I've just come back from a contractor who cleans settling tanks, culverts and shallow river intakes. Today they drain each site and send people in. They want a tracked underwater dredging robot that one operator drives from the shore. We expect to sell about 40 a year.

**The job**
- Move 80 m³/h of sludge, density up to 1.2 with stones up to 50 mm, in 0.5 to 10 m of water. Some of the silt has packed hard.
- Take sludge from the bed it stands on and from ledges up to 250 mm higher. The suction mouth may carry 30 kg of mud.
- Drive at up to 15 m/min. Get in and out over 30° banks, and stay put there if power fails.
- The water is murky. The operator must know depth, heading and what lies ahead.

**Size and handling**
- Gates are 1.1 m wide and culverts 0.8 m high. The truck bed takes 2.2 m.
- The truck crane lifts 650 kg at full reach.
- A dead machine is winched out with 10 kN.

**What it connects to**
- Supply: 380 V three-phase on a 32 A breaker, at most 17 kW, through a 50 m tether. The shore cabinet is theirs.
- Discharge: 50 m of 4 inch hose ending in a 3 inch female cam lock to EN 14420-7. It empties over a tank rim 3 m above the water.
- Clean water at 10 bar is available on shore.

**Other points**
- Everything that goes under water is to be IP68.
- Works cost should stay under 60,000 euros, with no more than 5,000 for tooling over the whole product.
- They service it themselves in a yard with a hoist and hand tools.

---

**Where the pump goes, and what picks up the sludge**

The slurry line comes first. A shore pump would keep the crawler light, but it has only 10.3 m of atmosphere to draw with. Even at the water's edge, friction in 50 m of 4 inch hose, at 2.7 m/s and density 1.2, takes about 4.5 m of water, and the heavy column in 10 m of water takes another 2 m. The 3.8 m left must cover the mouth's losses and the 3 m or so that such a pump needs at its inlet. That is too tight for sludge, so the pump rides on the robot.

I choose a bought submersible vortex pump: 80 m³/h at 13 m, 11 kW, passing 65 mm solids. In metres of slurry it needs 3 m for the rim, 1.7 m for the column, 3.8 m for the hose and about 3 m for the robot's own pipes, 11.5 m in all. The suction line is 73 mm pipe. Its narrowest place is a 60 mm throat in the nozzle, so what passes the throat also passes the rest. The price is speed: 0.0222 m³/s through 60 mm is 7.9 m/s. The two pipes that cross the hull therefore have 5 mm walls.

An auger would gather a wide strip, but it needs another motor, shaft seals and guards, and it winds up rags. The cost limit decides against it. I use an open pipe with two water lances fed from the 10 bar supply; each 2.5 mm jet gives about 12 l/min. Two small jets of the same water flush the suction line at its pivot. The mouth is only about 100 mm wide inside, so clearing the robot's own 900 mm width takes nine or more passes.

**A dry hull that still sits on the bed**

I could let the hull flood and seal each unit separately, but then every contactor, valve and plug needs its own pressure housing. One dry hull holds ordinary industrial parts. At 10 m the lid, 780 x 1,170 mm, carries 0.91 m² x 98 kPa = 90 kN.

A 5 mm lid with five ribs, 48 x 12 mm, takes it. Each rib carries about 22 N/mm over 710 mm, which is 1.39 kN m. With 200 mm of lid working alongside, that gives some 160 MPa at the scalloped section. For local peaks I carry 210 MPa in the lid and 235 MPa in the three 6 mm frames, as estimates to be tested, against a yield of 355. The frames have straight posts under the lid's edges. Twenty-five M10 bolts pull the lid down metal to metal over a 5 mm cord in a 3.8 mm groove, so the squeeze doesn't depend on the fitter.

The shell is S355, 4 mm, with 5 mm nose and stern. Aluminium would be lighter, which is wrong here: at about 390 litres displaced and 557 kg, only 167 kg presses on the bed. Laser cutting, bending and welding need no tooling at 40 a year. The lid flange is milled and the drive seats are bored after welding, because the hull will have moved.

**Driving**

Each belt is 190 mm wide and runs 936 mm between sprocket and idler. At the crane's limit of 650 kg, a 30° bank asks 650 x 9.81 x 0.5 / 2 = 1.6 kN of each track. On a pitch radius of 115 mm that is 183 N m. Turning on the spot at a friction of 0.7 needs about 170.

Electric gearmotors would each need a large reduction and a brake inside a sealed case. A 250 cm³ orbital hydraulic motor drives the sprocket directly, with 190 N m working and 400 N m at 12 MPa. One 3 kW pack then serves tracks and lift. At 21 rpm the two motors take 10.5 l/min of the pack's 11.5, and 0.72 m a turn gives 15 m/min before leakage. Spring-applied brakes hold 400 N m each when pressure goes.

The motors sit inside the tub. Each turns a hollow shaft on two 50 x 80 x 20 mm taper roller bearings, and a metal face seal keeps silt out. Peak torque pulls the belt with 400 N m / 0.115 m = 3.5 kN; with the belt's own tension I allow 7 kN on the sprocket. With its overhang that is at most about 17 kN on the outer bearing, well inside its static rating. In reverse both strands pull on the idler with 3.5 kN, 7.0 in all, so its recoil spring is caged at 62 mm x 114 N/mm = 7.1 kN, to yield only to stones. With 1% in hand, its stop nut must be set by measured load.

Sprockets are laser-cut from 450 HB plate and rollers are turned from C45. The idler is sand-cast ductile iron, the one piece that needs a pattern.

**Lifting the pipe, and driving into things with it**

The pipe turns about two 20 mm pins ahead of the nose, from 15° up to 40° down. The middle of the mouth moves from 347 mm above the ground to 9 mm below it. Mud asks 30 x 9.81 x 0.395 = 116 N m, and the frame perhaps 50 more. One cylinder in the middle would meet the flush line, so there are two, one on either side. Bore 20 and rod 14 leave 160 mm²; at 12 MPa both pull 3.8 kN on at least 76 mm, or 290 N m.

The hard case is driving forward with the nozzle down. All the grip, 0.7 x 5.4 kN = 3.8 kN, taken at the middle of the mouth, acts 254 mm below the pivot and gives 965 N m. The cylinders can't hold that, so a heel on each crank lands on a pad under its cheek. The two struts are 15 x 35 mm on edge. They share 892 N m at their roots, and with 2.4 cm³ each they see about 190 MPa.

A reinforced rubber sleeve lets the suction line bend at the pivot. The water hoses cross it with slack for the lowest dip; the oil hoses end at the cylinders' tails and needn't.

**Building and opening it**

Order: weld, machine, leak-test and paint the hull; fit drive shafts and motors; bolt on the complete track beams and lay the belts on; lower in pump, pack, valves and controls; pin on the pipe frame; close the lid. Camera, sonar, lamp, depth and attitude sensors stand on the lid. Four leads pass through it and unplug once it is hoisted 200 mm; the lamp's lead and the stroke sensor's cable run over its edge and are freed first. Props must carry the hoisted lid before hands go under it. Inside, most hoses and cables run under the lid's ribs and are tied to the frames.

**Check against the brief**

- Width: met, 942 of 1,100 mm over the lugs. Height: met, 698 of 800 mm over the camera. Length: met, about 1,945 of 2,200 mm with the pipe near level.
- Mass: to be tested. My budget is 480 kg and the parts add up to about 557. That counts the pump at 105 kg, and many cast-iron 11 kW pumps weigh 200 to 300. Above about 198 kg the limit is missed, and a spreader and slings of some 25 kg hang on the crane too, so the order caps the pump at 150 kg. That leaves 23 kg for oil, clinging mud and the changes still to come. The 45 kg of lead that the floor can take doesn't fit in that, so it must be cut to what the weighed machine leaves. Any two lugs are sized for 10.8 kN, about twice the weight; lifting asks four times, so here they miss. Lugs, welds and shell have to be recalculated for 4 x 650 x 9.81 N = 25.5 kN.
- 10 m depth and IP68: to be tested in a tank. 0.5 m of water: to be tested; the pump doesn't prime itself, but its impeller tops out at 365 mm.
- 80 m³/h over the rim: to be tested, 11.5 of 13 m used. Packed silt: to be tested with the jets. 50 mm stones: met, 60 mm throat.
- Reach from bed to 250 mm: met, the mouth's lower lip rises to 297 mm. 30 kg of mud: met, about 166 of 250 N m.
- 15 m/min: to be tested. Leakage in pump and motors may use up the spare 1 l/min; then a larger gear pump is needed, and the pack motor's load must be worked out again. Holding without power: met by the brakes, 400 against 183 N m. The grip is to be tested on wet banks: 30° asks 0.58 of the 0.7 I assume.
- 30° banks: missed where the foot of the bank is sharp. The torque suffices and the stern clears, but whichever way it drives, the raised nozzle touches there above about 24°. The lift must rise beyond 15°; the angle, cylinder stroke, sleeve and the room for cranks, handle and hoses have to be worked out. Under water the grip is about 1.1 kN, which hose drag eats into. On 30° it is 1.0 kN and the weight takes 0.8, so the drag has to be measured and floats for the hose chosen to suit; bosses on the floor take lead for dense mud.
- 10 kN winch pull: to be tested. The recovery eye sees about 26 MPa of shear, but the 5 mm stern plate that it pulls on is too soft alone. Two ribs behind the plate, 36 x 6 mm, take the pull into the tub's sides. Each carries 5 kN over 432 mm, which is 0.54 kN m, and with the plate alongside it sees some 210 MPa. A single one would see about 390, past the yield of 355. They lie level in the oil tank, clear of the drain and the oil's way, and are welded in before the tank's wall shuts them off.
- Supply: not yet shown when running. The two motors take 28.6 A and the controls some 0.6, of 32 A, and about 16 of 17 kW; the motor makers' data must confirm it. The start is missed: the pump motor is switched straight on and draws some 150 A for a moment through their 32 A breaker. It may trip, so a soft starter must be added behind the pump's contactor, which stays to cut off an overheated motor. The control box's rail is full, so the starter's own place in the hull, its cooling and its cables have to be worked out.
- Tether, 10 bar water and 3 inch cam lock: met, each has its connector on the stern.
- Depth: met from 0.56 m of water down to 10 m, about 2 bar absolute on a 2.5 bar sensor. Heading: to be tested, since steel and motors lie close to its sensor; if calibration can't correct that, it needs a gyrocompass. View ahead: missed within about 2.2 m, to be tested beyond. In 0.5 m of water it is missed altogether: the sonar's face starts 564 mm up and stands dry, as does the depth sensor. Both need lower places, still to be worked out. The sonar stands at the lid's front edge; from the back, the lid would hide the bed within about 4 m, and camera and hoses would shade part of the fan. The fan reaches 15° down from a height of 610 mm, so it meets the bed 610 / tan 15° = 2.3 m from the sonar, about 2.2 m ahead of the nose. Nearer, only the camera could help, and it looks mostly to the right. It must move to the front edge too and look ahead and down, and the lamp, which shines to the right as well, must go with it; their feet, tilt and leads have to be worked out.
- Yard service: met for lid, pump, pack, belts and hoses, with bolts, plugs and a hoist. The wheels' bearings and seal collars need a press, so spare wheels come complete on their axles, which two bolts hold. The drives are to be tested. Their tightest fit, 0.04 mm under the 60 mm seal collar, presses with at most 47 MPa on 1,900 mm²; at a friction of 0.15 that holds 13 kN at most. With the shaft out, the sprocket off and the bearing drawn, six M10 x 50 bolts, turned into the shaft's flange, push the collar off with 2.2 kN each. It has 31 mm to go, and the sprocket's own bolts reach only 18 mm past the flange. The long bolts, and screw pullers that draw the bearings and press new parts on, come with the machine.
- Cost and tooling: not costed; a priced parts list must be held against the 60,000 and 5,000 euros before release. Plate work, bought hydraulics, jets instead of an auger and a single casting pattern serve them.

The model that follows doesn't yet have the recalculated lugs, the higher lift, the soft starter, the camera and lamp at the front, or the lower sonar and depth sensor.

design.py (build123d, millimetres) builds the pieces and their assembly, and ends with product, the parts list, where each made piece names the folder of its shop programs. Its other words: bodies: what moves as one, the first standing still; joins: how the copies of a body hold; joints: a tree, each at 0 in the pose drawn; stops: copies that meet at the end of a range; loops: pins that close a linkage; couples: gears, screws, belts and cables; springs: their two ends; cables: drawn only; order: each copy with the way it comes from, and how far; show: about six seconds of the product at work; digs: goes into the ground; carries: the load of its use; yearly: how many are made in a year; spec: the ratings, loads, sizes and flows of such a product; drives: what moves each axis; tools: tool points with their payload. Part 1 of 5:

FILE: design.py
"""Tracked underwater dredging robot. The nose faces -y; its left side is +x."""

import math

from build123d import *


# Hull
HULL_L = 1170
HULL_W = 870
TUB_W = 440
FLOOR_Z = 40
SPONSON_Z = 315  # underside of the hull over the tracks
LOWER_CHAMFER = (57, 43)  # across, up
CHIN_Z = 95
CHIN_ANGLE = 20
STERN_TOE, STERN_SLOPE = (1050, 32), 25  # y and height of the floor's end, and the rise behind it: the tracks meet a bank of 35 degrees first
SHELL_T = 4
END_T = 5  # nose and stern
BEND_R, STEEP_R = 5, 8  # inside radius of bends in plate, and of steep bends in 5 mm
FIT_UP = 0.15  # gap at welded seams
RIB_YS = (345, 630, 825)
RIB_T = 6  # 235 MPa at most under 10 m of water
RIB_DEPTH = 20
RIB_POST, RIB_KNEE_R = (358, 386), 30  # x of its inner edge at head and foot: a straight post under the lid's edge; radius at its foot
FLOOR_RIB, FLOOR_RIB_YS = (36, 6), (185, 487)  # height, thickness; a third stiffens the nose, and two more the stern
BAR_W, BAR_H = 25, 20  # flat bar of pump rails and pack bearers
FLANGE_W, FLANGE_H, FLANGE_STOCK = 35, 23, 2  # from the lid's edge; finished height; milled off the top after welding
FLANGE_TAP = 13.3  # 4 of steel stay under the drill's point, and 2 where the bar has pulled up by all its stock
FLANGE_BEVEL = 10  # on the ends of front and rear bar, welded full before the milling, so that the cord crosses the corner joints on solid metal
EDGE_BREAK = 0.3  # on cut edges that a hand meets: milled on lid and hatch, dressed by hand on the bent plates
LID_Z = 505
LID_W = 780
LID_T = 5
LID_CORD, LID_GROOVE = 5, (28, 7, 3.8, 10)  # from the lid's edge, width, depth, corner radius: the cord is squeezed 1.2 with the lid down on metal
LID_BOLT_EDGE = 17
LID_BOLT_ROWS = 8
LID_BOLT_XS = (-240, -80, 80, 240)
CLIP_BOLT_X = 192
LID_RIB_YS = (222, 445, 660, 858, 1050)
LID_RIB = (700, 48, 12)  # length, height, thickness: 210 MPa at most under 10 m of water
LID_SCALLOPS = (30, 20, 50, 9)  # between the rib's stitch welds, where it bears no bending: length, depth, pitch, count
LID_EYES, LID_EYE_Y, EYE_BOSS = (600, 500), 635, (24, 26)  # M10 for eye bolts round the lid's centre of mass, plugged flush
SQUEEZE = 0.8  # fitted share of a flat gasket's thickness
LUG_Y, LUG_Z, LUG_T = 930, 397, 12
LUG = (36, 64, 18)  # reach, height, eye
FRONT_LUG_Y, FRONT_LUG = 230, (14, 348, 20, 400)  # its eye from the side and its height, radius round it, top of its foot
SIDE_PLUG_Y = 880
ANODE_STUD, ANODE_STUD_AT = (8, 16), (410, 540)  # thread, length; x and y on the right shoulder
EYE_Z, EYE_RIBS = 200, 35  # recovery eye; the ribs behind it lie this far above and below its middle: 210 MPa under the winch's 10 kN
TETHER_AT = (-205, 444)  # x, z on the stern
WATER_AT, VENT_AT = (385, 385), (-380, 400)
BOSS_D, BOSS_H = 22, 28  # welded mounting bosses
BALLAST, BALLAST_Y = (300, 100), 715  # bosses on the floor for up to 45 kg of lead, for work in dense mud
ANCHOR_BOSS = (36, 30)

# Tracks: rubber belt 190 x 72 x 36
TRACK_X = 355
BELT_W, BELT_PITCH, BELT_LINKS = 190, 72, 36
AXLE_Z = 150
IDLER_Y = 15
WHEEL_R = 105  # the belt's inner face
CARCASS_R = 136
TREAD = (28, 18, 44, 4)  # block length, length and width of its waist, drop of the waist
HORN = (13, 16, 17, 34)  # from the middle, width, height, length
POCKET = (25, 25, 46, 30)  # width, depth, length at mouth and floor
TEETH = 10
TOOTH = (126, 38, 18)  # tip radius, width at root and tip
SPROCKET_T = 20
SPROCKET_WINDOWS = (156, 38)  # circle, diameter
HUB_BOLTS = (90, 6)  # circle, count
ROLLER_YS = (280, 440, 600, 760)
ROLLER_D, ROLLER_L = 84, 128
ROLLER_WAIST = (46, 64)  # diameter, width
IDLER_HUB = (74, 110)  # diameter, length
IDLER_RIM = (22, 14)  # width, depth
IDLER_WEB = 10
IDLER_WINDOWS = (128, 36, 5)  # circle, diameter, count
CAST_DRAFT = 3
WHEEL_BEARING = (25, 52, 15)  # 6205
WHEEL_SEAL = (34, 52, 14)  # metal face seal for plain bores, both halves; each hub is filled with gear oil for life
SEAL_COLLAR, SEAL_SLEEVE_D = (60, 5), 32  # outside, floor; the collar's rim runs in the wheel's end as a labyrinth
SEAL_GAP, AXLE_CORD = 1, 1.5
AXLE_NIP = 0.2  # each end is this much short, so that the bolt clamps collar, sleeve and inner ring
WHEEL_BORE = 40
AXLE_D = 30
AXLE_TAP = 25
WHEEL_GAP = 6  # between a wheel and its side plates
BEAM_T = 5  # bears 2.5 kN sideways on the idler
BEAM_Z = (64, 222)
BEAM_END, BEAM_KNEE_Y = 800, 150
BEAM_NOSE_R = 45
BEAM_WINDOWS = ((218, 52, 148, 92), (480, 130, 158, 66), (590, 40, 158, 66), (760, 44, 158, 66))  # y, length, z, height; a spanner swings 45 degrees in the first
BEAM_SLOT, BEAM_TOP_WINDOWS = (40, 160), ((96, 190, 515), (96, 120, 710))  # in its top: width and end for the idler; width, length, y over the spring and the stop nut
RECOIL, TAKE_UP = 50, 10  # travel of the idler back and forward
OUTRIGGER_YS = (360, 680)
OUTRIGGER_TUBE = (80, 120, 4)
OUTRIGGER_PLATE = (96, 136, 12)
OUTRIGGER_WINDOW, OUTRIGGER_DRAIN = (60, 58, 18), 10  # through beam and plate: the stub is painted and hosed out through it
OUTRIGGER_BOLTS, KEY_HOLE_D = (44, 94), 20  # the screws' heads pass 3 over and under the caged spring
FORK_T, FORK_H = 8, 50
FORK_BACK = (117, 20)  # from the axle, thickness
BUSH_D, BUSH_BORE, BUSH_FLANGE_D, BUSH_FLANGE_T = 24, 12.5, 38, 5
GUARD_D, GUARD_T, GUARD_OFF = 170, 8, 97
TENSION_ROD_L = 150
SEAT_Y, SEAT_D, SEAT_T = 217, 72, 8  # from the axle; its nuts run back 42 to free the belt
GUIDE_TUBE, GUIDE_THREAD_L = (40, 3, 480), 96  # M40 x 1.5, long enough to start the nut on the free spring
STOP_NUT = (58, 9)  # KM8
SPRING_WIRE, SPRING_D, SPRING_COILS = 14, 70, 19.5  # 114 N/mm; ground ends; hardened, tempered and preset
SPRING_FITTED, SPRING_FREE = 386, 448  # 7.1 kN of preload, caged by the stop nut; peak torque in reverse puts 7.0 kN on the idler
BULKHEAD_T, BULKHEAD_FOOT = 12, ((12, 112), (40, 128))  # x, z of its lower edge, clear of the roller

# Final drives
MOTOR_FACE_X = 208
MOTOR_SPIGOT, MOTOR_BOLTS = 82.55, 106.4  # SAE A, two bolts
MOTOR_SHAFT_D, MOTOR_L = 32, 172
KEY = (10, 3.3, 45)  # DIN 6885: width, depth in the hub, length
HOUSING_D, HOUSING_NECK_D, HOUSING_FOOT = 130, 96, 26
DOUBLER_D, DOUBLER_T = 190, 5
DRIVE_BEARING = (50, 80, 20)  # 32010
DRIVE_SEAL, DRIVE_SEAL_AT = (66, 86, 20), 93  # metal face seal
OIL_PORT_ANGLES, OIL_PORT_AT = (-90, 0, 90), 58  # between the cups: filler on top, level and air plug behind, drain below; gear oil stands up to the axle
OIL_PORT_SEAT = (16, 1)  # spot face: diameter, depth
SHAFT_LAND, DRIVE_COLLAR = 60, (106, 6)  # outside, lip over the housing
DRIVE_CORD, DRIVE_GROOVE, SHAFT_GROOVE_AT = 2, 2.7, 105  # O-rings under the collar and on the motor's spigot
CUP_SEATS = (45, 70)  # shoulders, from the motor's face
SHAFT_START = 12  # from the motor's face
SHAFT_FLANGE = (116, 12)
SHAFT_CAP = (47, 7)
SHAFT_KEYED = 58
SHAFT_NUT = (70, 11)  # KM10
SEAT_FIT = 0.02  # N7, for ball bearings with C3 play: seats are this much under their rings

# Suction line: NPS 2 1/2 pipe
PIPE_D, PIPE_WALL = 73, 3
WEAR_WALL = 5  # of the pipes that pass through the hull
THROAT = (60, 6, 14, 30)  # bore, from, to, start of its cone: the narrowest place of the line lies in the nozzle
PIVOT_Y, PIPE_Z = -265, 245
PIPE_DIP = 12
LIFT_UP, LIFT_DOWN = 15, 40  # from level
INLET_Y = (-208, 45)
BRANCH_Y, BRANCH_ANGLE = -150, 50
BRANCH_D, BRANCH_BORE = 66, 46
INLET_PORT_D, SADDLE_PORT_D = 4, 3  # flush jets each side of the bellows, which hold the branch under pressure
INLET_PORT_SEAT = (6, 45)  # spot face for the slanted drill: diameter, floor from the tube's axis
BRANCH_STEPS = (80, 97, 104, 119)  # along the branch
BRANCH_BEVEL = (24, 8)  # start along the branch, size: it blunts the ears of the saddle, and the weld fills it
FLUSH_BAND = (54, 44, 104, 137)  # outside, bore, from, to; it lies over the seam of branch and reducer, and holds no pressure
REDUCER_STEPS = (BRANCH_STEPS[-1], 137, 147, 163, 196)
REDUCER_PILOT, FLUSH_BEVEL = 6, 3  # the pilot enters the branch and backs a V seam, which is welded all round and dressed flush
FLUSH_NECK = (30, 2.5)
FLUSH_BOSS = (36, 20, 18, 21.8, 2.4)  # diameter, thread, length, mouth and depth of the sealing cone
SLEEVE_FREE, SLEEVE_CUFF, SLEEVE_D, SLEEVE_WALL = 57, 30, 98, 4  # free length each side of the pivot
COLLAR_S, COLLAR_L, COLLAR_D = 190, 36, 100  # s runs along the pipe from the pivot
NOZZLE = ((365, 93), (418, 117))  # s, diameter
MOUTH_S, MOUTH_SCARF = 395, 20
NIPPLE_S, BRANCH_TAPPING = 150, 42
LANCE = (10, 1.5, 266, 372)  # diameter, wall, from, to
LANCE_THREAD, LANCE_TAIL_L, LANCE_JET_D = (8, 10), 16, 2.5  # M8 x 1 and its depth; 12 l/min from each jet at 10 bar
LANCE_ANGLE = 25
POST_SS = (275, 350)
POST_D, POST_H, POST_EYE = 15, 23, 12

# Nose frame and pipe lift
CHEEK_T, CHEEK_SLOPE, CHEEK_FOLD = 5, 25, 12
CHEEK_Z = 378  # underside at the root
CHEEK_X = (88, 186, 108)  # inner edge, crease at root and tip
CHEEK_L = 256
CHEEK_FLANGE = (48, 20)  # at root and tip
CHEEK_HOLES, CHEEK_HOLE_D = ((150, -69), (147, -86)), 14  # for the cylinder's hoses
WEB_X, WEB_T, WEB_R, WEB_ROOT_Z = 92, 8, 24, 235
PIVOT_BOSS, PIVOT_THREAD = (32, 21), 16  # diameter, length inside the web
SIDE_PLAY = 0.5  # each side of a crank, for welding and paint
PIN_D, PIN_FLATS = 20, 24
PIVOT_BUSH = (23, 21.5, 30, 1.5)  # outside, length, flange, wall
CRANK_T, CRANK_HUB_T, CRANK_PAD_T, CRANK_HUB_R, CRANK_NOSE = 13, 20, 33, 22, 30
CRANK_BALL = (8, 88)  # s, height
CRANK_BOSS, BALL_SKEW = (16, 6, 2), 13  # diameter, height, ahead of the ball; its seat follows the cylinder's splay, so the rod end tilts 4 degrees at most
CROSSBAR = (236, 42, 8)
CROSSBAR_S, CROSSBAR_H, CROSSBAR_BOLT_X = 36, 104, 100
HANDLE = (8, 88, 22, 45, 12)  # rod, half span, reach, angle, bend radius
STRUT, STRUT_X = (15, 35, 7), 48  # round-edged flat on edge: thickness, depth, edge radius; 190 MPa under the tracks' full push at the lowest dip
STOP_PAD, STOP_PAD_AT = (12, 30), 228  # square bar under each cheek: side, length; its middle from the cheek's root
CRANK_HEEL = (72, 13, 35)  # reach from the pivot, depth at its tip, drop of its belly: it meets the pad at the lowest dip
TRACK_PUSH = 3800  # N, all the grip of the tracks in shallow water
CYLINDER_ROOT = (162, -14, 404)
CYLINDER = (25, 20, 14, 85)  # outside, bore, rod, stroke
BARREL_Z, BARREL_BEAD = (54, 172), (94, 100)
ROD_END_L, ROD_BALL_W = 43, 14
COUPLING_PLATE = (190, 387, 447, 4)  # width, from z, to z, proud of the nose
COUPLING_T = 12  # let into the nose and welded round on both sides
JET_X, JET_Z, JET_ANGLE = 44, 426, 30
OIL_UNION_XS, OIL_UNION_Z = (130, 162), 300

# Slurry pump, power pack and controls
PUMP_FLANGE_Y = 270
PUMP_D, PUMP_L, PUMP_SPIGOT, PUMP_SHAFT_D = 240, 435, 190, 38  # over the cooling jacket
PUMP_STATOR_D, PUMP_JACKET, PUMP_CAP_D = 214, (14, 370), 170  # the jacket from and to, behind the flange
PUMP_GLAND = (-30, 133, 380)  # x, height over the axis, behind the flange
PACK_MOTOR = dict(flange=160, spigot=110, shaft=28, body=196, long=315, box_top=150, box=100)  # IEC 100L B14
PUMP_FOOT_X, PUMP_FOOT_YS, PUMP_FOOT_DROP = 155, (385, 590), 132
VOLUTE_Z, VOLUTE_RADII, IMPELLER_D, FREE_PASSAGE = (50, 170), (135, 150, 165, 180), 240, 65
OUTLET_X, OUTLET_RISE, OUTLET_BEND, OUTLET_Y = 290, 145, 90, 290
PIPE_GAP = 4
STERN_PAD = (140, 120, 12, 5)  # diameter, bolt circle, thickness, flange thickness; a socket passes the cam lock
STERN_GASKET_T, STERN_HOLE_D = 3, 90  # the pad is welded round its rim and, from inside, round this hole
CAMLOCK, CAMLOCK_L = (91.5, 73.3, 4), 60  # 3 inch male adapter to EN 14420-7: outside, bore, radius of its nose; length
CAMLOCK_GROOVE = (81.3, 11.2, 22.7)  # diameter at its root, radius, from the sealing face
CAMLOCK_BEVEL, CAMLOCK_LAP, CAMLOCK_GAP = 5, 8, 10  # its weld end is bevelled, lies over the pipe, and stands off the flange for the torch
PACK_AT = (-120, 950, 380)
PACK_FOOT_XS, PACK_FOOT_Y, PACK_FOOT_DROP = (-195, -150), 95, 112
BELL_L, PACK_BOLTS = 88, 130
TANK_Y, TANK_T, TANK_TOP, TANK_STEP = 1030, 3, 305, (36, 238)  # depth and height of the step, which keeps 10 under the pack's bearer
TANK_PORT_XS, TANK_PORT_Y = (-170, 88, 165), 1102  # suction, return, filler
TANK_BOSS = (52, 33, 16, 35.4, 3.1)  # as the flush boss
FILTER = (56, 142, 125)  # diameter, height, height of its port, which swings under the lid flange and over the pack motor as it is screwed in
DRAIN_BOSS, DRAIN_UP = (26, 14, 12), 40  # diameter, thread, length; up the stern's slope
VALVE_AT, VALVE_FEET = (-262, 730), (56, 150)
WATER_VALVE_AT, WATER_VALVE_FEET = (371, 1040), ((-47, -38), (-47, 38))  # at the inlet, across the hull from the control box
PROBE_ATS = ((0, 790), (-80, 54))  # one of them is wetted first on any slope; each has room to be turned in
BOX_AT, BOX = (-241, 442), (224, 360, 100)
BOX_T, BOX_LIP, BOX_FEET_X, BOX_FEET_Y = 1.5, 18, (-84, 8), 155
EARTH_AT, EARTH_LUG = (10, 56), (11, 1, 12)  # lug: reach, thickness, height
EARTH_WASHER = (15, 8.4, 0.8)  # DIN 6798 A
CLINCH = {3: (4.2, 6.3, 1.5), 4: (5.4, 7.9, 2)}  # self-clinching nuts: hole, body, height
RAIL_X, RAIL_L = -47, 342  # DIN 35 x 7.5
DEVICE_YS, DEVICE_L = (87, 133, -103, 7), 90  # pump contactor, pack contactor, supply, terminals
POLE_PITCH = 13
OVERLOAD = (55, 45, 20, 76)  # a relay on the load side of each contactor: length, width, from and to over the rail's foot
BOARD, BOARD_X, BOARD_HOLES, STANDOFF_H = (76, 184, 1.6), 52, (66, 174), 10
PANEL_Y = -45  # the middle of board and entry plate
ENTRY, ENTRY_Z = (190, 26), 68
MOTOR_ENTRY, MOTOR_ENTRY_Z, MOTOR_CABLES = (72, 26), 36, (14, 10)  # in front of the relays; pump, pack
ENTRY_HOLES = dict(bow=(-80, 5), water=(-66, 5), junction=(-54, 5), lamp=(-20, 5), oil=(-8, 5), attitude=(10, 5), probe=(22, 5), camera=(34, 5), tether=(52, 16), sonar=(67, 5), valves=(79, 8))  # y, cable
PLUG_XS = (26, 68)  # the board's rows of plugs: wires in the box, cables that leave it
BOX_WIRES = dict(pump=-72, pack=-30, supply=8, data=62)  # y

# Deck equipment
GASKET_T = 1.5
PAD_SCREWS, PAD_BORE, PAD = 38, 14, (56, 36)  # the small housings share one foot
LEAD_PLUG_L = 30
HATCH, HATCH_AT, HATCH_RIM, HATCH_TOP = (330, 370, 20), (0, 720), 24, 6
HATCH_GROOVE, HATCH_SCREW_EDGE = (6.5, *LID_GROOVE[1:3], 14), 17  # as the lid's, for the same cord; it runs outside the screws, and the hatch is down on metal
BOX_CORD, BOX_GROOVE = 3, (5, 4, 2.3)  # under the sensor foot and the sensor cover: from the edge, width, depth; squeezed 0.7 with the faces down on metal
HATCH_WAY, HATCH_WAY_AT = (260, 160, 30), (0, 770)  # opening in the lid
FOOT, FOOT_AT, FOOT_CHAMFER = (178, 166, 50), (75, 817), 82
SENSOR_BOX, SENSOR_BOX_AT, SENSOR_BOX_TURN, SENSOR_COVER_T = (180, 190, 42), (67, 836), 22, 6
NECK_SCREWS, NECK_BORE = 64, 30
CAMERA_AT, CAMERA_TURN, CAMERA_Z = (-98, 736), 21, 630
CAMERA_D, CAMERA_BORE, CAMERA_L = 120, 100, 76
BEZEL_L, BEZEL_SEAM, WINDOW = 32, (3, 1), (80, 8)  # the seam against the barrel: width, depth
CAMERA_CAP = (124, 18, 136, 10)  # neck, its length, flange, its length
CAMERA_SPIGOT, CAMERA_CORD, CAMERA_GROOVE = 12, 2.5, (8, 4.7)
SADDLE, SADDLE_FLAT, SADDLE_SCREW = (70, 40), 3.5, (-26, 34)  # x and height of its bonding screw
HOSE_POST, HOSE_POST_AT, HOSE_POST_TURN, HOSE_POST_PORTS = (56, 36, 76), (-72, 610), 55, (-13, 13)
FERRULE, FERRULE_BEADS = (21, 66), (25, 5, (28, 44, 60))  # diameter, length; the beads' diameter, width and places
SONAR, SONAR_AT = (120, 100), (-290, 95)  # at the lid's front edge, where nothing shades its fan
SONAR_FOOT_H, SONAR_CASE_H, SONAR_CAP_T, SONAR_WALL = 56, 94, 10, 4
SONAR_SCREWS, SONAR_WINDOW = (98, 78), (46, 24)  # the window in the cap takes the boss that aims the sonar
SONAR_FACE = (106, 6)  # width, thickness: it fills the open front of the case and looks ahead over the lid
SONAR_DRAINS, SONAR_GROOVE = (42, 18), (100, 6, 2, 50)  # span, height; length, width, depth, height
SONAR_FLOOR, SONAR_SPIGOT, SONAR_CORD = 10, 20, 2  # the case floods; an O-ring on the spigot shuts the cable way
LAMP_AT, LAMP_TURN, LAMP_D, LAMP_L, LAMP_Z = (280, 1098), 38, 62, 78, 597
LAMP_POST = (70, 8, 28)  # foot diameter and height, stem
JUNCTION, JUNCTION_AT, JUNCTION_BASE, JUNCTION_CAP_H, JUNCTION_PORT_Z = (60, 70, 74), (126, 285), (74, 84, 8), 22, 52
JUNCTION_PANEL = (44, 44, 2, 38)  # width, height, depth, its middle
ELBOW, ELBOW_AT, ELBOW_TOE = (42, 62, 88), (-184, 173), (46, 14)
ELBOW_GAUGES = ((-12, 58), (2, 76))  # y, z
SERVICE_BLOCK, SERVICE_AT = (60, 40, 50), (-22, 320)
SERVICE_PORT_Z = 35  # the brass valve's tails swing clear of the lid as it is screwed in
PURGE_AT = (28, 400)
DECK_ELBOW_ATS = ((-86, 350), (-124, 410))
PORT_BOSS, PORT_THREAD, LINK_SLOT = (36, 26), (20, 14, 1.5), (8, 14)  # blind seats under the lid for purge valve and deck elbows; size, depth, pitch; width and depth of the slot between the elbows

# Worked out from the sizes above
SIDES = (-1, 1)  # right, left
FLANGE_TOP = LID_Z - LID_T
FLANGE_Z = FLANGE_TOP - FLANGE_H
GASKET_GAP = GASKET_T * SQUEEZE
DECK_Z = LID_Z + GASKET_GAP
HATCH_Z = LID_Z + HATCH[2]
HATCH_PAD_Z = HATCH_Z + GASKET_GAP
TUB_IN = TUB_W / 2 - SHELL_T
SHELF_Z = SPONSON_Z + SHELL_T + BOSS_H
WHEEL_BASE = (BELT_LINKS - TEETH) * BELT_PITCH / 2
SPROCKET_Y = IDLER_Y + WHEEL_BASE
ROLLER_Z = AXLE_Z - WHEEL_R + ROLLER_D / 2
BEAM_IN = ROLLER_L / 2 + WHEEL_GAP
FORK_IN = IDLER_HUB[1] / 2 + WHEEL_GAP
BEAM_FACE_X = TRACK_X - BEAM_IN - BEAM_T
OUTRIGGER_L = BEAM_FACE_X - OUTRIGGER_PLATE[2] - TUB_W / 2
BULKHEAD_Y = IDLER_Y + SEAT_Y + SEAT_T + SPRING_FITTED
BUSH_NECK = BEAM_IN + BEAM_T + 0.8 - FORK_IN - FORK_T
WHEEL_SEAL_AT = SEAL_COLLAR[1] + WHEEL_SEAL[2]  # the bearing's outer face, from the side plate
SEAT_DEPTH = WHEEL_SEAL_AT + WHEEL_BEARING[2] - WHEEL_GAP
HOUSING_L = DRIVE_SEAL_AT + DRIVE_SEAL[2] / 2 - SEAL_GAP
SHAFT_FACE = TRACK_X - SPROCKET_T / 2 - MOTOR_FACE_X - SHAFT_START
SHAFT_SHOULDER = CUP_SEATS[1] + DRIVE_BEARING[2] - SHAFT_START
SHAFT_THREAD_L = CUP_SEATS[0] - DRIVE_BEARING[2] - SHAFT_START
SHAFT_L = SHAFT_FACE + SPROCKET_T
RAIL_TOP = PIPE_Z - PUMP_FOOT_DROP
PUMP_RAIL_L = RIB_YS[1] - RIB_YS[0] + 24
BEARER_TOP = PACK_AT[2] - PACK_FOOT_DROP
STERN_LINE = [(STERN_TOE[0], FLOOR_Z), (STERN_TOE[0], FLOOR_Z + STERN_TOE[1]), (HULL_L, FLOOR_Z + STERN_TOE[1] + (HULL_L - STERN_TOE[0]) * math.tan(math.radians(STERN_SLOPE))), (HULL_L, LID_Z)]  # y, z
OUTLET_Z = PIPE_Z + OUTLET_RISE
STERN_FLANGE_Y = HULL_L + STERN_PAD[2] + STERN_GASKET_T * SQUEEZE
CAMLOCK_Y = STERN_FLANGE_Y + STERN_PAD[3] + CAMLOCK_GAP
DISCHARGE_L = CAMLOCK_Y + CAMLOCK_LAP - OUTLET_Y - PIPE_GAP
CRANK_X = WEB_X + WEB_T + SIDE_PLAY + PIVOT_BUSH[3] + CRANK_HUB_T  # its outer face
BALL_X = CRANK_X - CRANK_T - CRANK_BOSS[1] - ROD_BALL_W / 2
PIN_L = CRANK_X + SIDE_PLAY - WEB_X
NOZZLE_S = COLLAR_S + COLLAR_L + 8
SADDLE_H = CAMERA_Z - CAMERA_D / 2 + SADDLE_FLAT - HATCH_PAD_Z
LAMP_POST_H = LAMP_Z - LAMP_D / 2 - 4 - DECK_Z

PITCH = {3: 0.5, 4: 0.7, 5: 0.8, 6: 1, 8: 1.25, 10: 1.5, 12: 1.75, 16: 2, 20: 2.5}  # ISO 261
CLEAR = {3: 3.4, 4: 4.5, 5: 5.5, 6: 6.6, 8: 9, 10: 11, 12: 13.5}  # ISO 273
UP = (Align.CENTER, Align.CENTER, Align.MIN)
DOWN = (Align.CENTER, Align.CENTER, Align.MAX)
CUT = Mode.SUBTRACT


def sin(angle):
    return math.sin(math.radians(angle))


def cos(angle):
    return math.cos(math.radians(angle))


def tan(angle):
    return math.tan(math.radians(angle))


def along(at, way, x=None):
    """The place at a point whose z runs along way."""
    return Plane(origin=at, z_dir=way, x_dir=x).location


def grid(across, deep):
    return [(i * across / 2, j * deep / 2) for j in SIDES for i in SIDES]


def ring_of(circle, count, start=0):
    return [(circle / 2 * cos(start + 360 * k / count), circle / 2 * sin(start + 360 * k / count)) for k in range(count)]


def both_sides(half):
    """Corners of a symmetric outline from those of its +x half."""
    return [*half, *[(-c[0], *c[1:]) for c in reversed(half)]]


def both_ends(half):
    """Corners of a turned section from those of its +z half."""
    return [*half, *[(c[0], -c[1], *c[2:]) for c in reversed(half)]]


def inset(line, gap):
    """The open polyline that runs gap to the left of line."""
    points = [Vector(*c[:2]) for c in line]
    lefts = [(b - a).normalized().rotate(Axis.Z, 90) for a, b in zip(points, points[1:])]
    moved = [p + (m + n) * (gap / (1 + m.dot(n))) for p, m, n in zip(points, [lefts[0], *lefts], [*lefts, lefts[-1]])]
    return [(p.X, p.Y) for p in moved]


def outline(corners, plane=Plane.XY):
    """A closed sketch through corners (x, y) or (x, y, radius)."""
    points, stretches = [Vector(*c[:2]) for c in corners], []
    for k, corner in enumerate(corners):
        here = points[k]
        if len(corner) < 3 or not corner[2]:
            stretches.append([here])
            continue
        back, on = (points[k - 1] - here).normalized(), (points[(k + 1) % len(points)] - here).normalized()
        half_angle, radius = back.get_angle(on) / 2, corner[2]
        reach = radius / tan(half_angle)
        stretches.append([here + back * reach, here + (back + on).normalized() * (radius / sin(half_angle) - radius), here + on * reach])
    with BuildSketch(plane) as sketch:
        with BuildLine():
            for stretch, following in zip(stretches, stretches[1:] + stretches[:1]):
                if len(stretch) == 3:
                    ThreePointArc(*stretch)
                if (following[0] - stretch[-1]).length > 1e-6:
                    Line(stretch[-1], following[0])
        make_face()
    return sketch.sketch


def section(corners):
    """Half of a turned piece, corners (radius, z), to be revolved about z."""
    return outline(corners, Plane.XZ)


def bent(line, thickness, radius, plane):
    """The section of a sheet that lies to the left of line; radius is the inside of each bend."""
    points, other = [Vector(*c) for c in line], inset(line, thickness)
    lefts = [(b - a).cross(c - b).Z > 0 for a, b, c in zip(points, points[1:], points[2:])]
    near = [(*c, radius + thickness if left else radius) for c, left in zip(line[1:], lefts)]
    far = [(*c, radius if left else radius + thickness) for c, left in zip(other[1:], lefts)]
    return outline([line[0], *near, line[-1], other[-1], *far[::-1], other[0]], plane)


def flap(sketch, thickness, angle, span):
    """A flange bent down from a sheet's edge, which runs along x over span."""
    hinge = Axis((0, 0, -BEND_R), (-1, 0, 0))
    with BuildPart() as flange:
        revolve(outline([(span[0], 0), (span[1], 0), (span[1], thickness), (span[0], thickness)], Plane.XZ), hinge, angle)
        extrude(sketch.rotate(hinge, angle), amount=thickness)
    return flange.part


def cut_edges(plate, way):
    """The rims of a bent plate, round holes apart, on the side whose largest face looks that way."""
    faces = [(face, set(face.edges())) for face in plate.faces()]
    skin, rims = [max((pair for pair in faces if pair[0].normal_at().dot(Vector(way)) > 0.999), key=lambda pair: pair[0].area)], set()
    for face, edges in skin:  # it runs on over each bend
        skin += [(other, more) for other, more in faces if any(face.normal_at(edge @ 0.5).dot(other.normal_at(edge @ 0.5)) > 0.999 for edge in edges & more - rims) and other != face]
        rims ^= edges
    return [edge for edge in plate.edges() if edge in rims and not edge.is_closed]


def steps(*rows):
    """A stepped round about z from rows (diameter, from, to)."""
    with BuildPart() as round_part:
        for diameter, start, end in rows:
            with Locations((0, 0, min(start, end))):
                Cylinder(diameter / 2, abs(end - start), align=UP)
    return round_part.part


def hexagon(flats, start, end):
    with BuildPart() as prism:
        with BuildSketch(Plane.XY.offset(start)):
            RegularPolygon(flats / 2, 6, major_radius=False)
        extrude(amount=end - start)
    return prism.part


def block(across, deep, start, end, radius=0):
    with BuildPart() as prism:
        extrude(outline([(x, y, radius) for x, y in both_sides([(across / 2, -deep / 2), (across / 2, deep / 2)])], Plane.XY.offset(start)), amount=end - start)
    return prism.part


def drill(diameter, depth):
    """Cuts a drilled hole with its point, down from each current place."""
    with BuildPart() as hole:
        revolve(section([(0, 0), (diameter / 2, 0), (diameter / 2, -depth), (0, -depth - diameter / 2 / tan(59))]), Axis.Z)
    add(hole.part, mode=CUT)


def tap(size, depth, pitch=None):
    """Cuts a blind tapped hole, drilled two pitches deeper than its thread."""
    pitch = pitch or PITCH[size]
    Cylinder(size / 2, depth, align=DOWN, mode=CUT)
    drill(round(size - pitch, 1), depth + 2 * pitch)


def under(points, z=0):
    """Places on a face that looks down."""
    return [Pos(x, y, z) * Rot(180, 0, 0) for x, y in points]


def upon(points, z):
    return [Pos(x, y, z) for x, y in points]


def spot(place, x=0, y=0, z=0):
    return tuple((place * Pos(x, y, z)).position)


def heading(place, x=0, y=0, z=1):
    return tuple((Vector(spot(place, x, y, z)) - place.position).normalized())


# Places that several pieces share
PIPE_FRAME = Pos(0, PIVOT_Y, PIPE_Z) * Rot(90 + PIPE_DIP, 0, 0)  # z along the pipe, y up
BRANCH_FRAME = Pos(0, BRANCH_Y, PIPE_Z) * Rot(BRANCH_ANGLE - 90, 0, 0)
BRANCH_REACH = (-BRANCH_Y - COUPLING_PLATE[3]) / cos(BRANCH_ANGLE)
FLUSH_NECK_L = BRANCH_REACH - REDUCER_STEPS[-1] + 8
FLUSH_Z = PIPE_Z + BRANCH_REACH * sin(BRANCH_ANGLE)
NOZZLE_TAPER = math.degrees(math.atan((NOZZLE[0][1] - PIPE_D) / 2 / (NOZZLE[0][0] - NOZZLE_S)))
STRUT_SPLAY = math.degrees(math.atan((CRANK_X - CRANK_HUB_T / 2 - STRUT_X) / (COLLAR_S - CRANK_NOSE)))
STRUT_L = (COLLAR_S - CRANK_NOSE) / cos(STRUT_SPLAY)
STOP_DROP = STOP_PAD[0] - (CHEEK_Z - PIPE_Z) * cos(CHEEK_SLOPE) - PIVOT_Y * sin(CHEEK_SLOPE)  # of the pads' faces under the pivot, square to the cheeks
SHELL_TOP = (LID_W / 2 + SHELL_T / 2 * cos(45), FLANGE_Z + SHELL_T / 2 * cos(45))
SIDE_LINE = [(TUB_IN, SPONSON_Z), (HULL_W / 2 - LOWER_CHAMFER[0], SPONSON_Z), (HULL_W / 2, SPONSON_Z + LOWER_CHAMFER[1]), (HULL_W / 2, SHELL_TOP[1] - HULL_W / 2 + SHELL_TOP[0]), SHELL_TOP]
LID_BOLT_X = LID_W / 2 - LID_BOLT_EDGE
LID_BOLT_YS = [LID_BOLT_EDGE + k * (HULL_L - 2 * LID_BOLT_EDGE) / (LID_BOLT_ROWS - 1) for k in range(LID_BOLT_ROWS)]
LID_BOLTS = [*[(side * LID_BOLT_X, y) for side in SIDES for y in LID_BOLT_YS], *[(x, y) for y in (LID_BOLT_YS[0], LID_BOLT_YS[-1]) for x in LID_BOLT_XS], (CLIP_BOLT_X, LID_BOLT_YS[0])]
PAD_HOLES = [(side * PAD_SCREWS / 2, 0) for side in SIDES]
LID_PADS = [Pos(*ELBOW_AT) * Rot(0, 0, 90), Pos(*SERVICE_AT), Pos(*JUNCTION_AT) * Rot(0, 0, 90), Pos(*LAMP_AT) * Rot(0, 0, LAMP_TURN)]
HATCH_PADS = [Pos(*CAMERA_AT) * Rot(0, 0, CAMERA_TURN), Pos(*HOSE_POST_AT) * Rot(0, 0, HOSE_POST_TURN)]
HATCH_SCREWS = [(i * (HATCH[0] / 2 - HATCH_SCREW_EDGE), j * (HATCH[1] / 2 - HATCH_SCREW_EDGE)) for i in (-1, 0, 1) for j in (-1, 0, 1) if i or j]
FOOT_SCREWS = [(-76, -70), (-2, -70), (56, 10), (56, 54), (-76, 54)]
COVER_SCREWS = [*grid(SENSOR_BOX[0] - 20, SENSOR_BOX[1] - 20), *[(side * (SENSOR_BOX[0] - 20) / 2, 0) for side in SIDES]]
NECK_PLACE = Pos(SENSOR_BOX_AT[0] - FOOT_AT[0], SENSOR_BOX_AT[1] - FOOT_AT[1]) * Rot(0, 0, SENSOR_BOX_TURN)
CAP_SCREWS = grid(JUNCTION[0] - 14, JUNCTION[1] - 14)
BASE_SCREWS = grid(JUNCTION_BASE[0] - 10, JUNCTION_BASE[1] - 10)
CAMERA_SCREWS = ring_of((CAMERA_D + CAMERA_BORE) / 2, 4, 45)
BOX_FEET = [*[(x, side * BOX_FEET_Y) for side in SIDES for x in BOX_FEET_X], EARTH_AT]
BOX_COVER_SCREWS = grid(BOX[0] - BOX_LIP, BOX[1] - 60)
RAIL_SCREWS = [(RAIL_X, side * (RAIL_L / 2 - 7)) for side in SIDES]
MOTOR_ENTRY_Y = sum(DEVICE_YS[:2]) / 2
BOARD_POSTS = [*grid(*BOARD_HOLES), *[(side * BOARD_HOLES[0] / 2, 0) for side in SIDES]]
BOARD_SCREWS = [(BOARD_X + x, PANEL_Y + y) for x, y in BOARD_POSTS]
LID_EYE_ATS = [(x, LID_EYE_Y + y) for x, y in grid(*LID_EYES)]
LINK_SPAN = math.dist(*DECK_ELBOW_ATS)
DRAIN = along((0, STERN_LINE[1][0] + DRAIN_UP * cos(STERN_SLOPE), STERN_LINE[1][1] + DRAIN_UP * sin(STERN_SLOPE)), (0, sin(STERN_SLOPE), -cos(STERN_SLOPE)))


def cylinder_length(side, lift=0):
    """From ball to ball, with the pipe raised by lift."""
    ball = spot(PIPE_FRAME * Rot(-lift, 0, 0), side * BALL_X, CRANK_BALL[1], CRANK_BALL[0])
    return math.dist(ball, (side * CYLINDER_ROOT[0], *CYLINDER_ROOT[1:]))


LIFT_RANGE = (PIPE_DIP - LIFT_DOWN, PIPE_DIP + LIFT_UP)
ROD_OUT = cylinder_length(1) - cylinder_length(1, LIFT_RANGE[1]) + 2
ROD_L = cylinder_length(1) - ROD_END_L - BARREL_Z[0] - 9 - ROD_OUT


# Hull

def end_outline(bottom):
    """Nose and stern cover the ends of the shell."""
    shoulder = (LID_W / 2, SHELL_TOP[1] + SHELL_TOP[0] - LID_W / 2)
    return outline(both_sides([bottom, (TUB_W / 2, SPONSON_Z, 3), *[(*c, BEND_R + SHELL_T) for c in SIDE_LINE[1:4]], shoulder, (LID_W / 2, FLANGE_TOP)]))


def coupling_outline(gap=0):
    wide, low, high, _ = COUPLING_PLATE
    return outline(both_sides([(wide / 2 + gap, low - gap, 3 + gap), (wide / 2 + gap, high + gap, 32 + gap)]))


def make_nose(dressed=True):
    setback = (BEND_R + END_T) * tan(CHIN_ANGLE / 2)
    chin = (CHIN_Z - FLOOR_Z) / cos(CHIN_ANGLE) - setback
    with BuildPart() as nose:
        with BuildSketch():
            add(end_outline((TUB_W / 2, CHIN_Z + setback)))
            with Locations((0, PIPE_Z)):
                Circle(PIPE_D / 2 + FIT_UP, mode=CUT)
            with Locations(*[(side * CYLINDER_ROOT[0], CYLINDER_ROOT[2]) for side in SIDES]):
                Circle(CLEAR[12] / 2, mode=CUT)
            add(coupling_outline(FIT_UP), mode=CUT)
            with Locations(*[(side * x, OIL_UNION_Z) for side in SIDES for x in OIL_UNION_XS]):
                Circle(6.25, mode=CUT)  # M12 oil unions
        extrude(amount=END_T)
        with Locations(Pos(0, CHIN_Z + setback) * Rot(0, 0, 180)):
            add(flap(outline(both_sides([(TUB_W / 2, 0), (TUB_W / 2, chin, BEND_R + SHELL_T)])), END_T, CHIN_ANGLE, (-TUB_W / 2, TUB_W / 2)))
        if dressed:
            chamfer(cut_edges(nose.part, (0, 0, 1)), EDGE_BREAK)
    return nose.part


def make_stern(dressed=True):
    with BuildPart() as stern:
        extrude(bent([(z, HULL_L - y) for y, z in STERN_LINE], END_T, STEEP_R, Plane.YZ), amount=HULL_W / 2 + 1, both=True)
        with BuildSketch():
            add(end_outline((TUB_W / 2, FLOOR_Z, BEND_R + SHELL_T)))
            with Locations((OUTLET_X, OUTLET_Z)):
                Circle(STERN_HOLE_D / 2, mode=CUT)
            with Locations(TETHER_AT):
                Circle(16.25, mode=CUT)  # M32 connector
            with Locations(WATER_AT, VENT_AT):
                Circle(10.25, mode=CUT)  # M20 water union and vent valve
        extrude(amount=HULL_L, both=True, mode=Mode.INTERSECT)
        with Locations(Rot(-90, 0, 0) * Pos(0, -HULL_L) * DRAIN):
            Cylinder(DRAIN_BOSS[1] / 2 + 1, 3 * END_T, mode=CUT)
        if dressed:
            chamfer(cut_edges(stern.part, (0, 0, -1)), EDGE_BREAK)
    return stern.part


def make_tub():
    high, knee = SPONSON_Z - FLOOR_Z, CHIN_Z - FLOOR_Z + END_T * tan(CHIN_ANGLE / 2)
    turn = BEND_R + SHELL_T + 2
    toe = END_T + (knee - END_T * sin(CHIN_ANGLE)) * tan(CHIN_ANGLE)
    foot, heel, rise, top = [(y, z - FLOOR_Z) for y, z in inset(STERN_LINE, END_T)]
    with BuildPart() as tub:
        extrude(bent([(-TUB_W / 2, high), (-TUB_W / 2, 0), (TUB_W / 2, 0), (TUB_W / 2, high)], SHELL_T, BEND_R, Plane.XZ.offset(-END_T)), amount=2 * END_T - HULL_L)
        extrude(outline([(0, -1), (toe, -1), (toe, turn), (END_T + (knee - turn) * tan(CHIN_ANGLE), turn), (END_T, knee, BEND_R + 1), (END_T, high + 1), (0, high + 1)], Plane.YZ), amount=TUB_W, both=True, mode=CUT)  # for the chin
        extrude(outline([(foot[0], -1), (*heel, STEEP_R + END_T), (*rise, STEEP_R + 1), top, (HULL_L, top[1]), (HULL_L, -1)], Plane.YZ), amount=TUB_W, both=True, mode=CUT)  # for the stern's slope
        with Locations(along((0, SPROCKET_Y, AXLE_Z - FLOOR_Z), (1, 0, 0))):
            Cylinder(HOUSING_D / 2 + FIT_UP, 2 * TUB_W, mode=CUT)
    return tub.part


def make_left_side():
    with BuildPart() as side:
        extrude(bent(SIDE_LINE, SHELL_T, BEND_R, Plane.XZ.offset(-END_T)), amount=2 * END_T - HULL_L)
        with Locations(along((HULL_W / 2, SIDE_PLUG_Y, LUG_Z), (1, 0, 0))):
            Cylinder(10.25, 2 * SHELL_T, mode=CUT)  # M20 connector
    return side.part


def make_right_side():
    with BuildPart() as side:
        add(mirror(make_left_side(), Plane.YZ, mode=Mode.PRIVATE))
    return side.part


def make_rib():
    outer, inner = inset(SIDE_LINE, SHELL_T + FIT_UP), inset(SIDE_LINE, SHELL_T + RIB_DEPTH)
    wall, floor, top, bed = TUB_IN - FIT_UP, FLOOR_Z + SHELL_T + FIT_UP, FLANGE_Z - FIT_UP, RAIL_TOP - BAR_H
    crown = outer[3][0] - (top - outer[3][1])
    half = [(20, floor + 12, 4), (20, floor), (wall - 10, floor), (wall, floor + 10), (wall, outer[0][1]), *[(*c, BEND_R + 1) for c in outer[1:4]], (crown, top), (RIB_POST[0], top),
            (RIB_POST[1], inner[0][1], RIB_KNEE_R), (TUB_IN - RIB_DEPTH, inner[0][1], 20), (TUB_IN - RIB_DEPTH, bed, 15), (PUMP_FOOT_X - BAR_W, bed, 10), (PUMP_FOOT_X - 2 * BAR_W, bed - 12, 10)]
    with BuildPart() as rib:
        extrude(outline(both_sides(half)), amount=RIB_T)
    return rib.part


def make_floor_rib():  # its cut corners let bilge water pass
    half = TUB_IN - FIT_UP
    with BuildPart() as rib:
        extrude(outline(both_sides([(half - 12, 0), (half, 12), (half, FLOOR_RIB[0])])), amount=FLOOR_RIB[1])
    return rib.part


def seal_line(across, deep, more=0):
    """Sizes and corner radius of the lid seal's middle line, or of a line more outside it."""
    edge = LID_GROOVE[0] - more
    return across - 2 * edge, deep - 2 * edge, LID_GROOVE[3] + more


def flange_bar(length, wide, across, deep, bolts, bevel=0):
    """It lies along the side across of the lid, and its +y edge looks into the hull."""
    edge = wide / 2 - FLANGE_W
    with BuildPart() as bar:
        Box(length, wide, FLANGE_H, align=UP)
        if bevel:  # the weld that fills it is left out
            chamfer(bar.edges().filter_by(Axis.Y).group_by(Axis.Z)[-1], bevel)
        with Locations(*[(x, edge + LID_BOLT_EDGE, FLANGE_H) for x in bolts]):
            tap(10, FLANGE_TAP)
        with BuildSketch(Plane.XY.offset(FLANGE_H)):
            with Locations((0, edge + deep / 2)):
                add(frame(seal_line(across, deep, LID_GROOVE[1] / 2), seal_line(across, deep, -LID_GROOVE[1] / 2)))
        extrude(amount=-LID_GROOVE[2], mode=CUT)
    return bar.part


def make_side_flange():
    return flange_bar(HULL_L - 2 * END_T, FLANGE_W, HULL_L, LID_W, [y - HULL_L / 2 for y in LID_BOLT_YS])


def make_front_flange():
    return flange_bar(LID_W - 2 * FLANGE_W, FLANGE_W - END_T, LID_W, HULL_L, [*LID_BOLT_XS, CLIP_BOLT_X], FLANGE_BEVEL)


def make_rear_flange():
    return flange_bar(LID_W - 2 * FLANGE_W, FLANGE_W - END_T, LID_W, HULL_L, LID_BOLT_XS, FLANGE_BEVEL)


def bearer(length, bolts):
    with BuildPart() as bar:
        Box(length, BAR_W, BAR_H, align=UP)
        with Locations(*[(x, 0) for x in bolts]):
            Hole(5)  # M10
    return bar.part


def make_pump_rail():
    return bearer(PUMP_RAIL_L, [y - (RIB_YS[0] + RIB_YS[1]) / 2 for y in PUMP_FOOT_YS])


def make_pack_bearer():
    return bearer(2 * (TUB_IN - FIT_UP), PACK_FOOT_XS)


def make_tank_wall():  # closes the rear of the tub as an 11 l oil tank that the water cools
    high, deep, half, step = TANK_TOP - FLOOR_Z - SHELL_T, HULL_L - END_T - TANK_Y, TUB_IN - FIT_UP, TANK_STEP[1] - TANK_TOP
    with BuildPart() as wall:
        extrude(bent([(deep, 0), (TANK_STEP[0], 0), (TANK_STEP[0], step), (0, step), (0, -high)], TANK_T, BEND_R, Plane.YZ), amount=half, both=True)
        extrude(outline(both_sides([(half, -high, BEND_R), (half, 1)]), Plane.XZ), amount=deep, both=True, mode=Mode.INTERSECT)
        with Locations(*[(x, TANK_PORT_Y - TANK_Y) for x in TANK_PORT_XS]):
            Cylinder(TANK_BOSS[1] / 2 + 1.5, 2 * TANK_T, mode=CUT)
    return wall.part


def ring(outside, bore, length, edge=0.5):
    with BuildPart() as turned:
        Cylinder(outside / 2, length, align=UP)
        Hole(bore / 2)
        chamfer(turned.edges().filter_by(GeomType.CIRCLE), edge)
    return turned.part


def port_boss(outside, size, length, mouth, depth):
    """An ISO 6149 port: the stud's O-ring lies in a cone of 15 degrees."""
    throat = mouth / 2 - depth * tan(15)
    with BuildPart() as turned:
        revolve(section([(size / 2, 0.5), (size / 2 + 0.5, 0), (outside / 2 - 0.5, 0), (outside / 2, 0.5), (outside / 2, length - 0.5), (outside / 2 - 0.5, length),
                         (mouth / 2, length), (throat, length - depth), (size / 2, length - depth - throat + size / 2)]), Axis.Z)
    return turned.part


def make_tank_boss():  # M33 x 2
    return port_boss(*TANK_BOSS)


def make_flush_boss():  # M20 x 1.5
    return port_boss(*FLUSH_BOSS)


def make_drain_boss():  # M14 x 1.5
    return ring(*DRAIN_BOSS)


def boss(diameter, height, size, depth, pitch=None):
    with BuildPart() as turned:
        Cylinder(diameter / 2, height, align=UP)
        chamfer(turned.edges().filter_by(GeomType.CIRCLE).sort_by(Axis.Z)[-1], 1)
        with Locations((0, 0, height)):
            tap(size, depth, pitch)
    return turned.part


def make_mounting_boss():
    return boss(BOSS_D, BOSS_H, 8, 13)


def make_anchor_boss():  # takes a lift cylinder's ball joint behind the nose
    return boss(*ANCHOR_BOSS, 12, 18)


def make_coupling_plate():
    with BuildPart() as plate:
        with BuildSketch():
            add(coupling_outline())
            with Locations((0, FLUSH_Z), *[(side * JET_X, JET_Z) for side in SIDES]):
                Circle(10.25, mode=CUT)  # M20 bulkhead fittings
        extrude(amount=COUPLING_T)
    return plate.part


def make_lifting_lug():
    reach, high, eye = LUG
    with BuildPart() as lug:
        with BuildSketch():
            add(outline([(0, -high / 2), (reach, -high / 4, 14), (reach, high / 4, 14), (0, high / 2)]))
            with Locations((reach / 2 - 2, 0)):
                Circle(eye / 2, mode=CUT)
        extrude(amount=LUG_T)
    return lug.part


def make_front_lug():  # wraps the lower corner of the side
    out, eye_z, radius, top = FRONT_LUG
    corner, tuck = SIDE_LINE[2][1] - eye_z, 0.7
    with BuildPart() as lug:
        with BuildSketch():
            add(outline([(-tuck * LOWER_CHAMFER[0], corner - tuck * LOWER_CHAMFER[1]), (out + radius, -radius, radius), (out + radius, radius / 2, radius), (0, top - eye_z), (0, corner, BEND_R + SHELL_T)]))
            with Locations((out, 0)):
                Circle(LUG[2] / 2, mode=CUT)
        extrude(amount=LUG_T)
    return lug.part


def make_recovery_eye():
    with BuildPart() as eye:
        with BuildSketch():
            add(outline([(0, -55), (60, -28, 24), (60, 28, 24), (0, 55)]))
            with Locations((29, 0)):
                Circle(15, mode=CUT)
        extrude(amount=LUG_T)
    return eye.part

def stern_ring(thickness, bore, holes):
    with BuildPart() as plate:
        with BuildSketch():
            Circle(STERN_PAD[0] / 2)
            Circle(bore / 2, mode=CUT)
            with Locations(*ring_of(STERN_PAD[1], 4, 45)):
                Circle(holes / 2, mode=CUT)
        extrude(amount=thickness)
    return plate.part


def make_stern_pad():
    return stern_ring(STERN_PAD[2], PIPE_D + 3, 8)


def make_stern_gasket():
    return stern_ring(STERN_GASKET_T, PIPE_D + 10, CLEAR[8])


def make_stern_flange():
    return stern_ring(STERN_PAD[3], PIPE_D + 2 * FIT_UP, CLEAR[8])


def tube(diameter, wall, length):
    with BuildPart() as sawn:
        Cylinder(diameter / 2, length, align=UP)
        Hole(diameter / 2 - wall)
    return sawn.part


def make_discharge_pipe():
    return tube(PIPE_D, WEAR_WALL, DISCHARGE_L)


def make_lid():
    with BuildPart() as lid:
        with BuildSketch():
            with Locations((0, HULL_L / 2)):
                RectangleRounded(LID_W, HULL_L, 3)
            with Locations(*LID_BOLTS, *LID_EYE_ATS):
                Circle(CLEAR[10] / 2, mode=CUT)
            with Locations(*[pad * Pos(*at) for pad in LID_PADS for at in PAD_HOLES], *[Pos(*HATCH_AT) * Pos(*at) for at in HATCH_SCREWS], *[Pos(*SONAR_AT) * Pos(*at) for at in grid(*SONAR_SCREWS)]):
                Circle(CLEAR[6] / 2, mode=CUT)
            with Locations(HATCH_WAY_AT):
                RectangleRounded(*HATCH_WAY, mode=CUT)
            with Locations(JUNCTION_AT, SONAR_AT):
                Circle(PAD_BORE / 2, mode=CUT)  # M14 x 1
            with Locations(PURGE_AT, *DECK_ELBOW_ATS):
                Circle(10.25, mode=CUT)  # closed from below by the valve boss and the link block
        extrude(amount=LID_T)
    return lid.part


def make_eye_boss():
    return boss(*EYE_BOSS, 10, 16)


def make_valve_boss():
    return boss(*PORT_BOSS, *PORT_THREAD)


def make_link_block():  # welded round its rim; its slot joins the two deck elbows
    wide, high = PORT_BOSS
    with BuildPart() as link:
        Box(LINK_SPAN + wide, wide, high, align=UP)
        with Locations((0, 0, high)):
            Box(LINK_SPAN, *LINK_SLOT, align=DOWN, mode=CUT)
            with GridLocations(LINK_SPAN, 0, 2, 1):
                tap(*PORT_THREAD)
    return link.part


def make_lid_rib():
    long, high, thick = LID_RIB
    with BuildPart() as rib:
        extrude(outline(both_sides([(long / 5, -high, 60), (long / 2, -high / 3, 5), (long / 2, 0)])), amount=thick)
        with BuildSketch():
            with GridLocations(LID_SCALLOPS[2], 0, LID_SCALLOPS[3], 1):
                RectangleRounded(LID_SCALLOPS[0], 2 * LID_SCALLOPS[1], 12)
        extrude(amount=thick, mode=CUT)
    return rib.part


def cord(line, diameter):
    """An endless round seal along the edge of the sketch line."""
    path = line.wire()
    with BuildPart() as seal:
        with BuildSketch(Plane(path @ 0, z_dir=path % 0)):
            Circle(diameter / 2)
        sweep(path=path)
    return seal.part


def make_lid_gasket():
    with BuildSketch() as line:
        RectangleRounded(*seal_line(LID_W, HULL_L))
    return cord(line.sketch, LID_CORD)


# Track units

def make_outrigger():
    wide, high, wall = OUTRIGGER_TUBE
    with BuildPart() as stub:
        with BuildSketch():
            RectangleRounded(wide, high, 2 * wall)
            RectangleRounded(wide - 2 * wall, high - 2 * wall, wall, mode=CUT)
        extrude(amount=OUTRIGGER_L)
        with Locations(along((0, -high / 2, OUTRIGGER_L / 2), (0, -1, 0))):
            Cylinder(OUTRIGGER_DRAIN / 2, wall, align=DOWN, mode=CUT)
    return stub.part


def make_outrigger_plate():
    with BuildPart() as plate:
        with BuildSketch():
            RectangleRounded(*OUTRIGGER_PLATE[:2], 12)
            RectangleRounded(*OUTRIGGER_WINDOW, mode=CUT)
            with Locations(*grid(*OUTRIGGER_BOLTS)):
                Circle(6, mode=CUT)  # M12
        extrude(amount=OUTRIGGER_PLATE[2])
    return plate.part


def make_left_beam(dressed=True):  # its top runs on each side of the idler as a flange
    low, top = BEAM_Z
    half, front = BEAM_IN + BEAM_T, IDLER_Y - TAKE_UP - BEAM_NOSE_R
    bolts = [(y + dy, AXLE_Z + dz) for y in OUTRIGGER_YS for dy, dz in grid(*OUTRIGGER_BOLTS)]
    with BuildPart() as beam:
        extrude(bent([(half, low), (half, top), (-half, top), (-half, low)], BEAM_T, STEEP_R, Plane.XZ.offset(-front)), amount=front - BEAM_END)
        with BuildSketch(Plane.YZ):
            add(outline([(front, AXLE_Z - BEAM_NOSE_R, 40), (BEAM_KNEE_Y, low, 60), (BEAM_END, low, 20), (BEAM_END, top + 1), (IDLER_Y, top + 1), (IDLER_Y, AXLE_Z + BEAM_NOSE_R, 12), (front, AXLE_Z + BEAM_NOSE_R, 40)]))
            with Locations((IDLER_Y + (RECOIL - TAKE_UP) / 2, AXLE_Z)):
                SlotCenterToCenter(RECOIL + TAKE_UP - 0.8, BUSH_D + 0.8, mode=CUT)  # guides the idler's axle
            with Locations(*[(y, ROLLER_Z) for y in ROLLER_YS], *bolts):
                Circle(CLEAR[12] / 2, mode=CUT)
            for y, long, z, high in BEAM_WINDOWS:
                with Locations((y, z)):
                    RectangleRounded(long, high, 18, mode=CUT)  # lets silt out and a spanner in
            with Locations(*[(y, AXLE_Z) for y in OUTRIGGER_YS]):
                RectangleRounded(*OUTRIGGER_WINDOW, mode=CUT)
        extrude(amount=half + 1, both=True, mode=Mode.INTERSECT)
        with BuildSketch(Plane.XY.offset(top)):
            SlotOverall(2 * BEAM_SLOT[1], BEAM_SLOT[0], rotation=90)
            for wide, long, y in BEAM_TOP_WINDOWS:
                with Locations((0, y)):
                    RectangleRounded(wide, long, 18)
        extrude(amount=-BEAM_T, mode=CUT)
        with BuildSketch(Plane.YZ):
            with Locations(*bolts):
                Circle(KEY_HOLE_D / 2)
        extrude(amount=half + 1, mode=CUT)  # the key reaches the outrigger screws from outside
        if dressed:
            key_holes = beam.edges().filter_by(GeomType.CIRCLE).filter_by(lambda edge: edge.is_closed and math.isclose(edge.radius, KEY_HOLE_D / 2))
            chamfer([*cut_edges(beam.part, (0, 0, 1)), *cut_edges(beam.part, (0, 0, -1)), *key_holes], EDGE_BREAK)
    return beam.part


def make_right_beam(dressed=True):
    with BuildPart() as beam:
        add(mirror(make_left_beam(dressed), Plane.YZ, mode=Mode.PRIVATE))
    return beam.part


def make_spring_bulkhead():
    top, half = BEAM_Z[1] - BEAM_T - FIT_UP - AXLE_Z, BEAM_IN - FIT_UP
    with BuildPart() as plate:
        with BuildSketch():
            add(outline(both_sides([*[(x, z - AXLE_Z, 10) for x, z in BULKHEAD_FOOT], (half, BULKHEAD_FOOT[1][1] - AXLE_Z, 3), (half, top, STEEP_R + 1)])))
            Circle(GUIDE_TUBE[0] / 2 + 0.5, mode=CUT)
        extrude(amount=BULKHEAD_T)
    return plate.part


def wheel_bore(length):
    """Half of a wheel's bore from its middle out: a relief, the seat of bearing and seal, then the labyrinth round the collar."""
    seat, floor, maze = (WHEEL_BEARING[1] - SEAT_FIT) / 2, length / 2 - SEAT_DEPTH, SEAL_COLLAR[0] / 2 + SEAL_GAP
    mouth = floor + WHEEL_BEARING[2] + WHEEL_SEAL[2] / 2 - SEAL_GAP
    return [(WHEEL_BORE / 2, floor - 1), (seat - 4, floor - 1), (seat - 4, floor), (seat, floor), (seat, mouth - 0.5), (seat + 0.5, mouth), (maze, mouth), (maze, length / 2 - 0.5), (maze + 0.5, length / 2)]


def make_roller():
    tread, waist, end = ROLLER_D / 2, ROLLER_WAIST[1] / 2, ROLLER_L / 2
    with BuildPart() as roller:
        revolve(section([*both_ends([*wheel_bore(ROLLER_L), (tread - 2, end), (tread, end - 2), (tread, waist + 2), (tread - 2, waist), (ROLLER_WAIST[0] / 2, waist)])]), Axis.Z)
    return roller.part


def idler_section(stock=0):
    """The idler from its hub's end to its rim, with stock on the faces that are turned."""
    hub, end, rim, web = IDLER_HUB[0] / 2, IDLER_HUB[1] / 2 + stock, IDLER_RIM[0] / 2 + stock, IDLER_WEB / 2
    inner = WHEEL_R - IDLER_RIM[1]
    lean = tan(CAST_DRAFT)
    return [(hub - (end - web) * lean / 2, end), (hub + (end - web) * lean / 2, web, 6), (inner, web, 4), (inner + (rim - web) * tan(20), rim)]


def idler_windows():
    circle, size, count = IDLER_WINDOWS
    reach = IDLER_WEB
    with BuildPart() as windows:
        with PolarLocations(circle / 2, count):
            Cone(size / 2, size / 2 + reach * tan(CAST_DRAFT), reach, align=UP)
        mirror(about=Plane.XY)
    return windows.part


def make_idler():
    rim = IDLER_RIM[0] / 2
    with BuildPart() as idler:
        revolve(section(both_ends([*wheel_bore(IDLER_HUB[1]), *idler_section(), (WHEEL_R - 2, rim), (WHEEL_R, rim - 2)])), Axis.Z)
        add(idler_windows(), mode=CUT)
    return idler.part
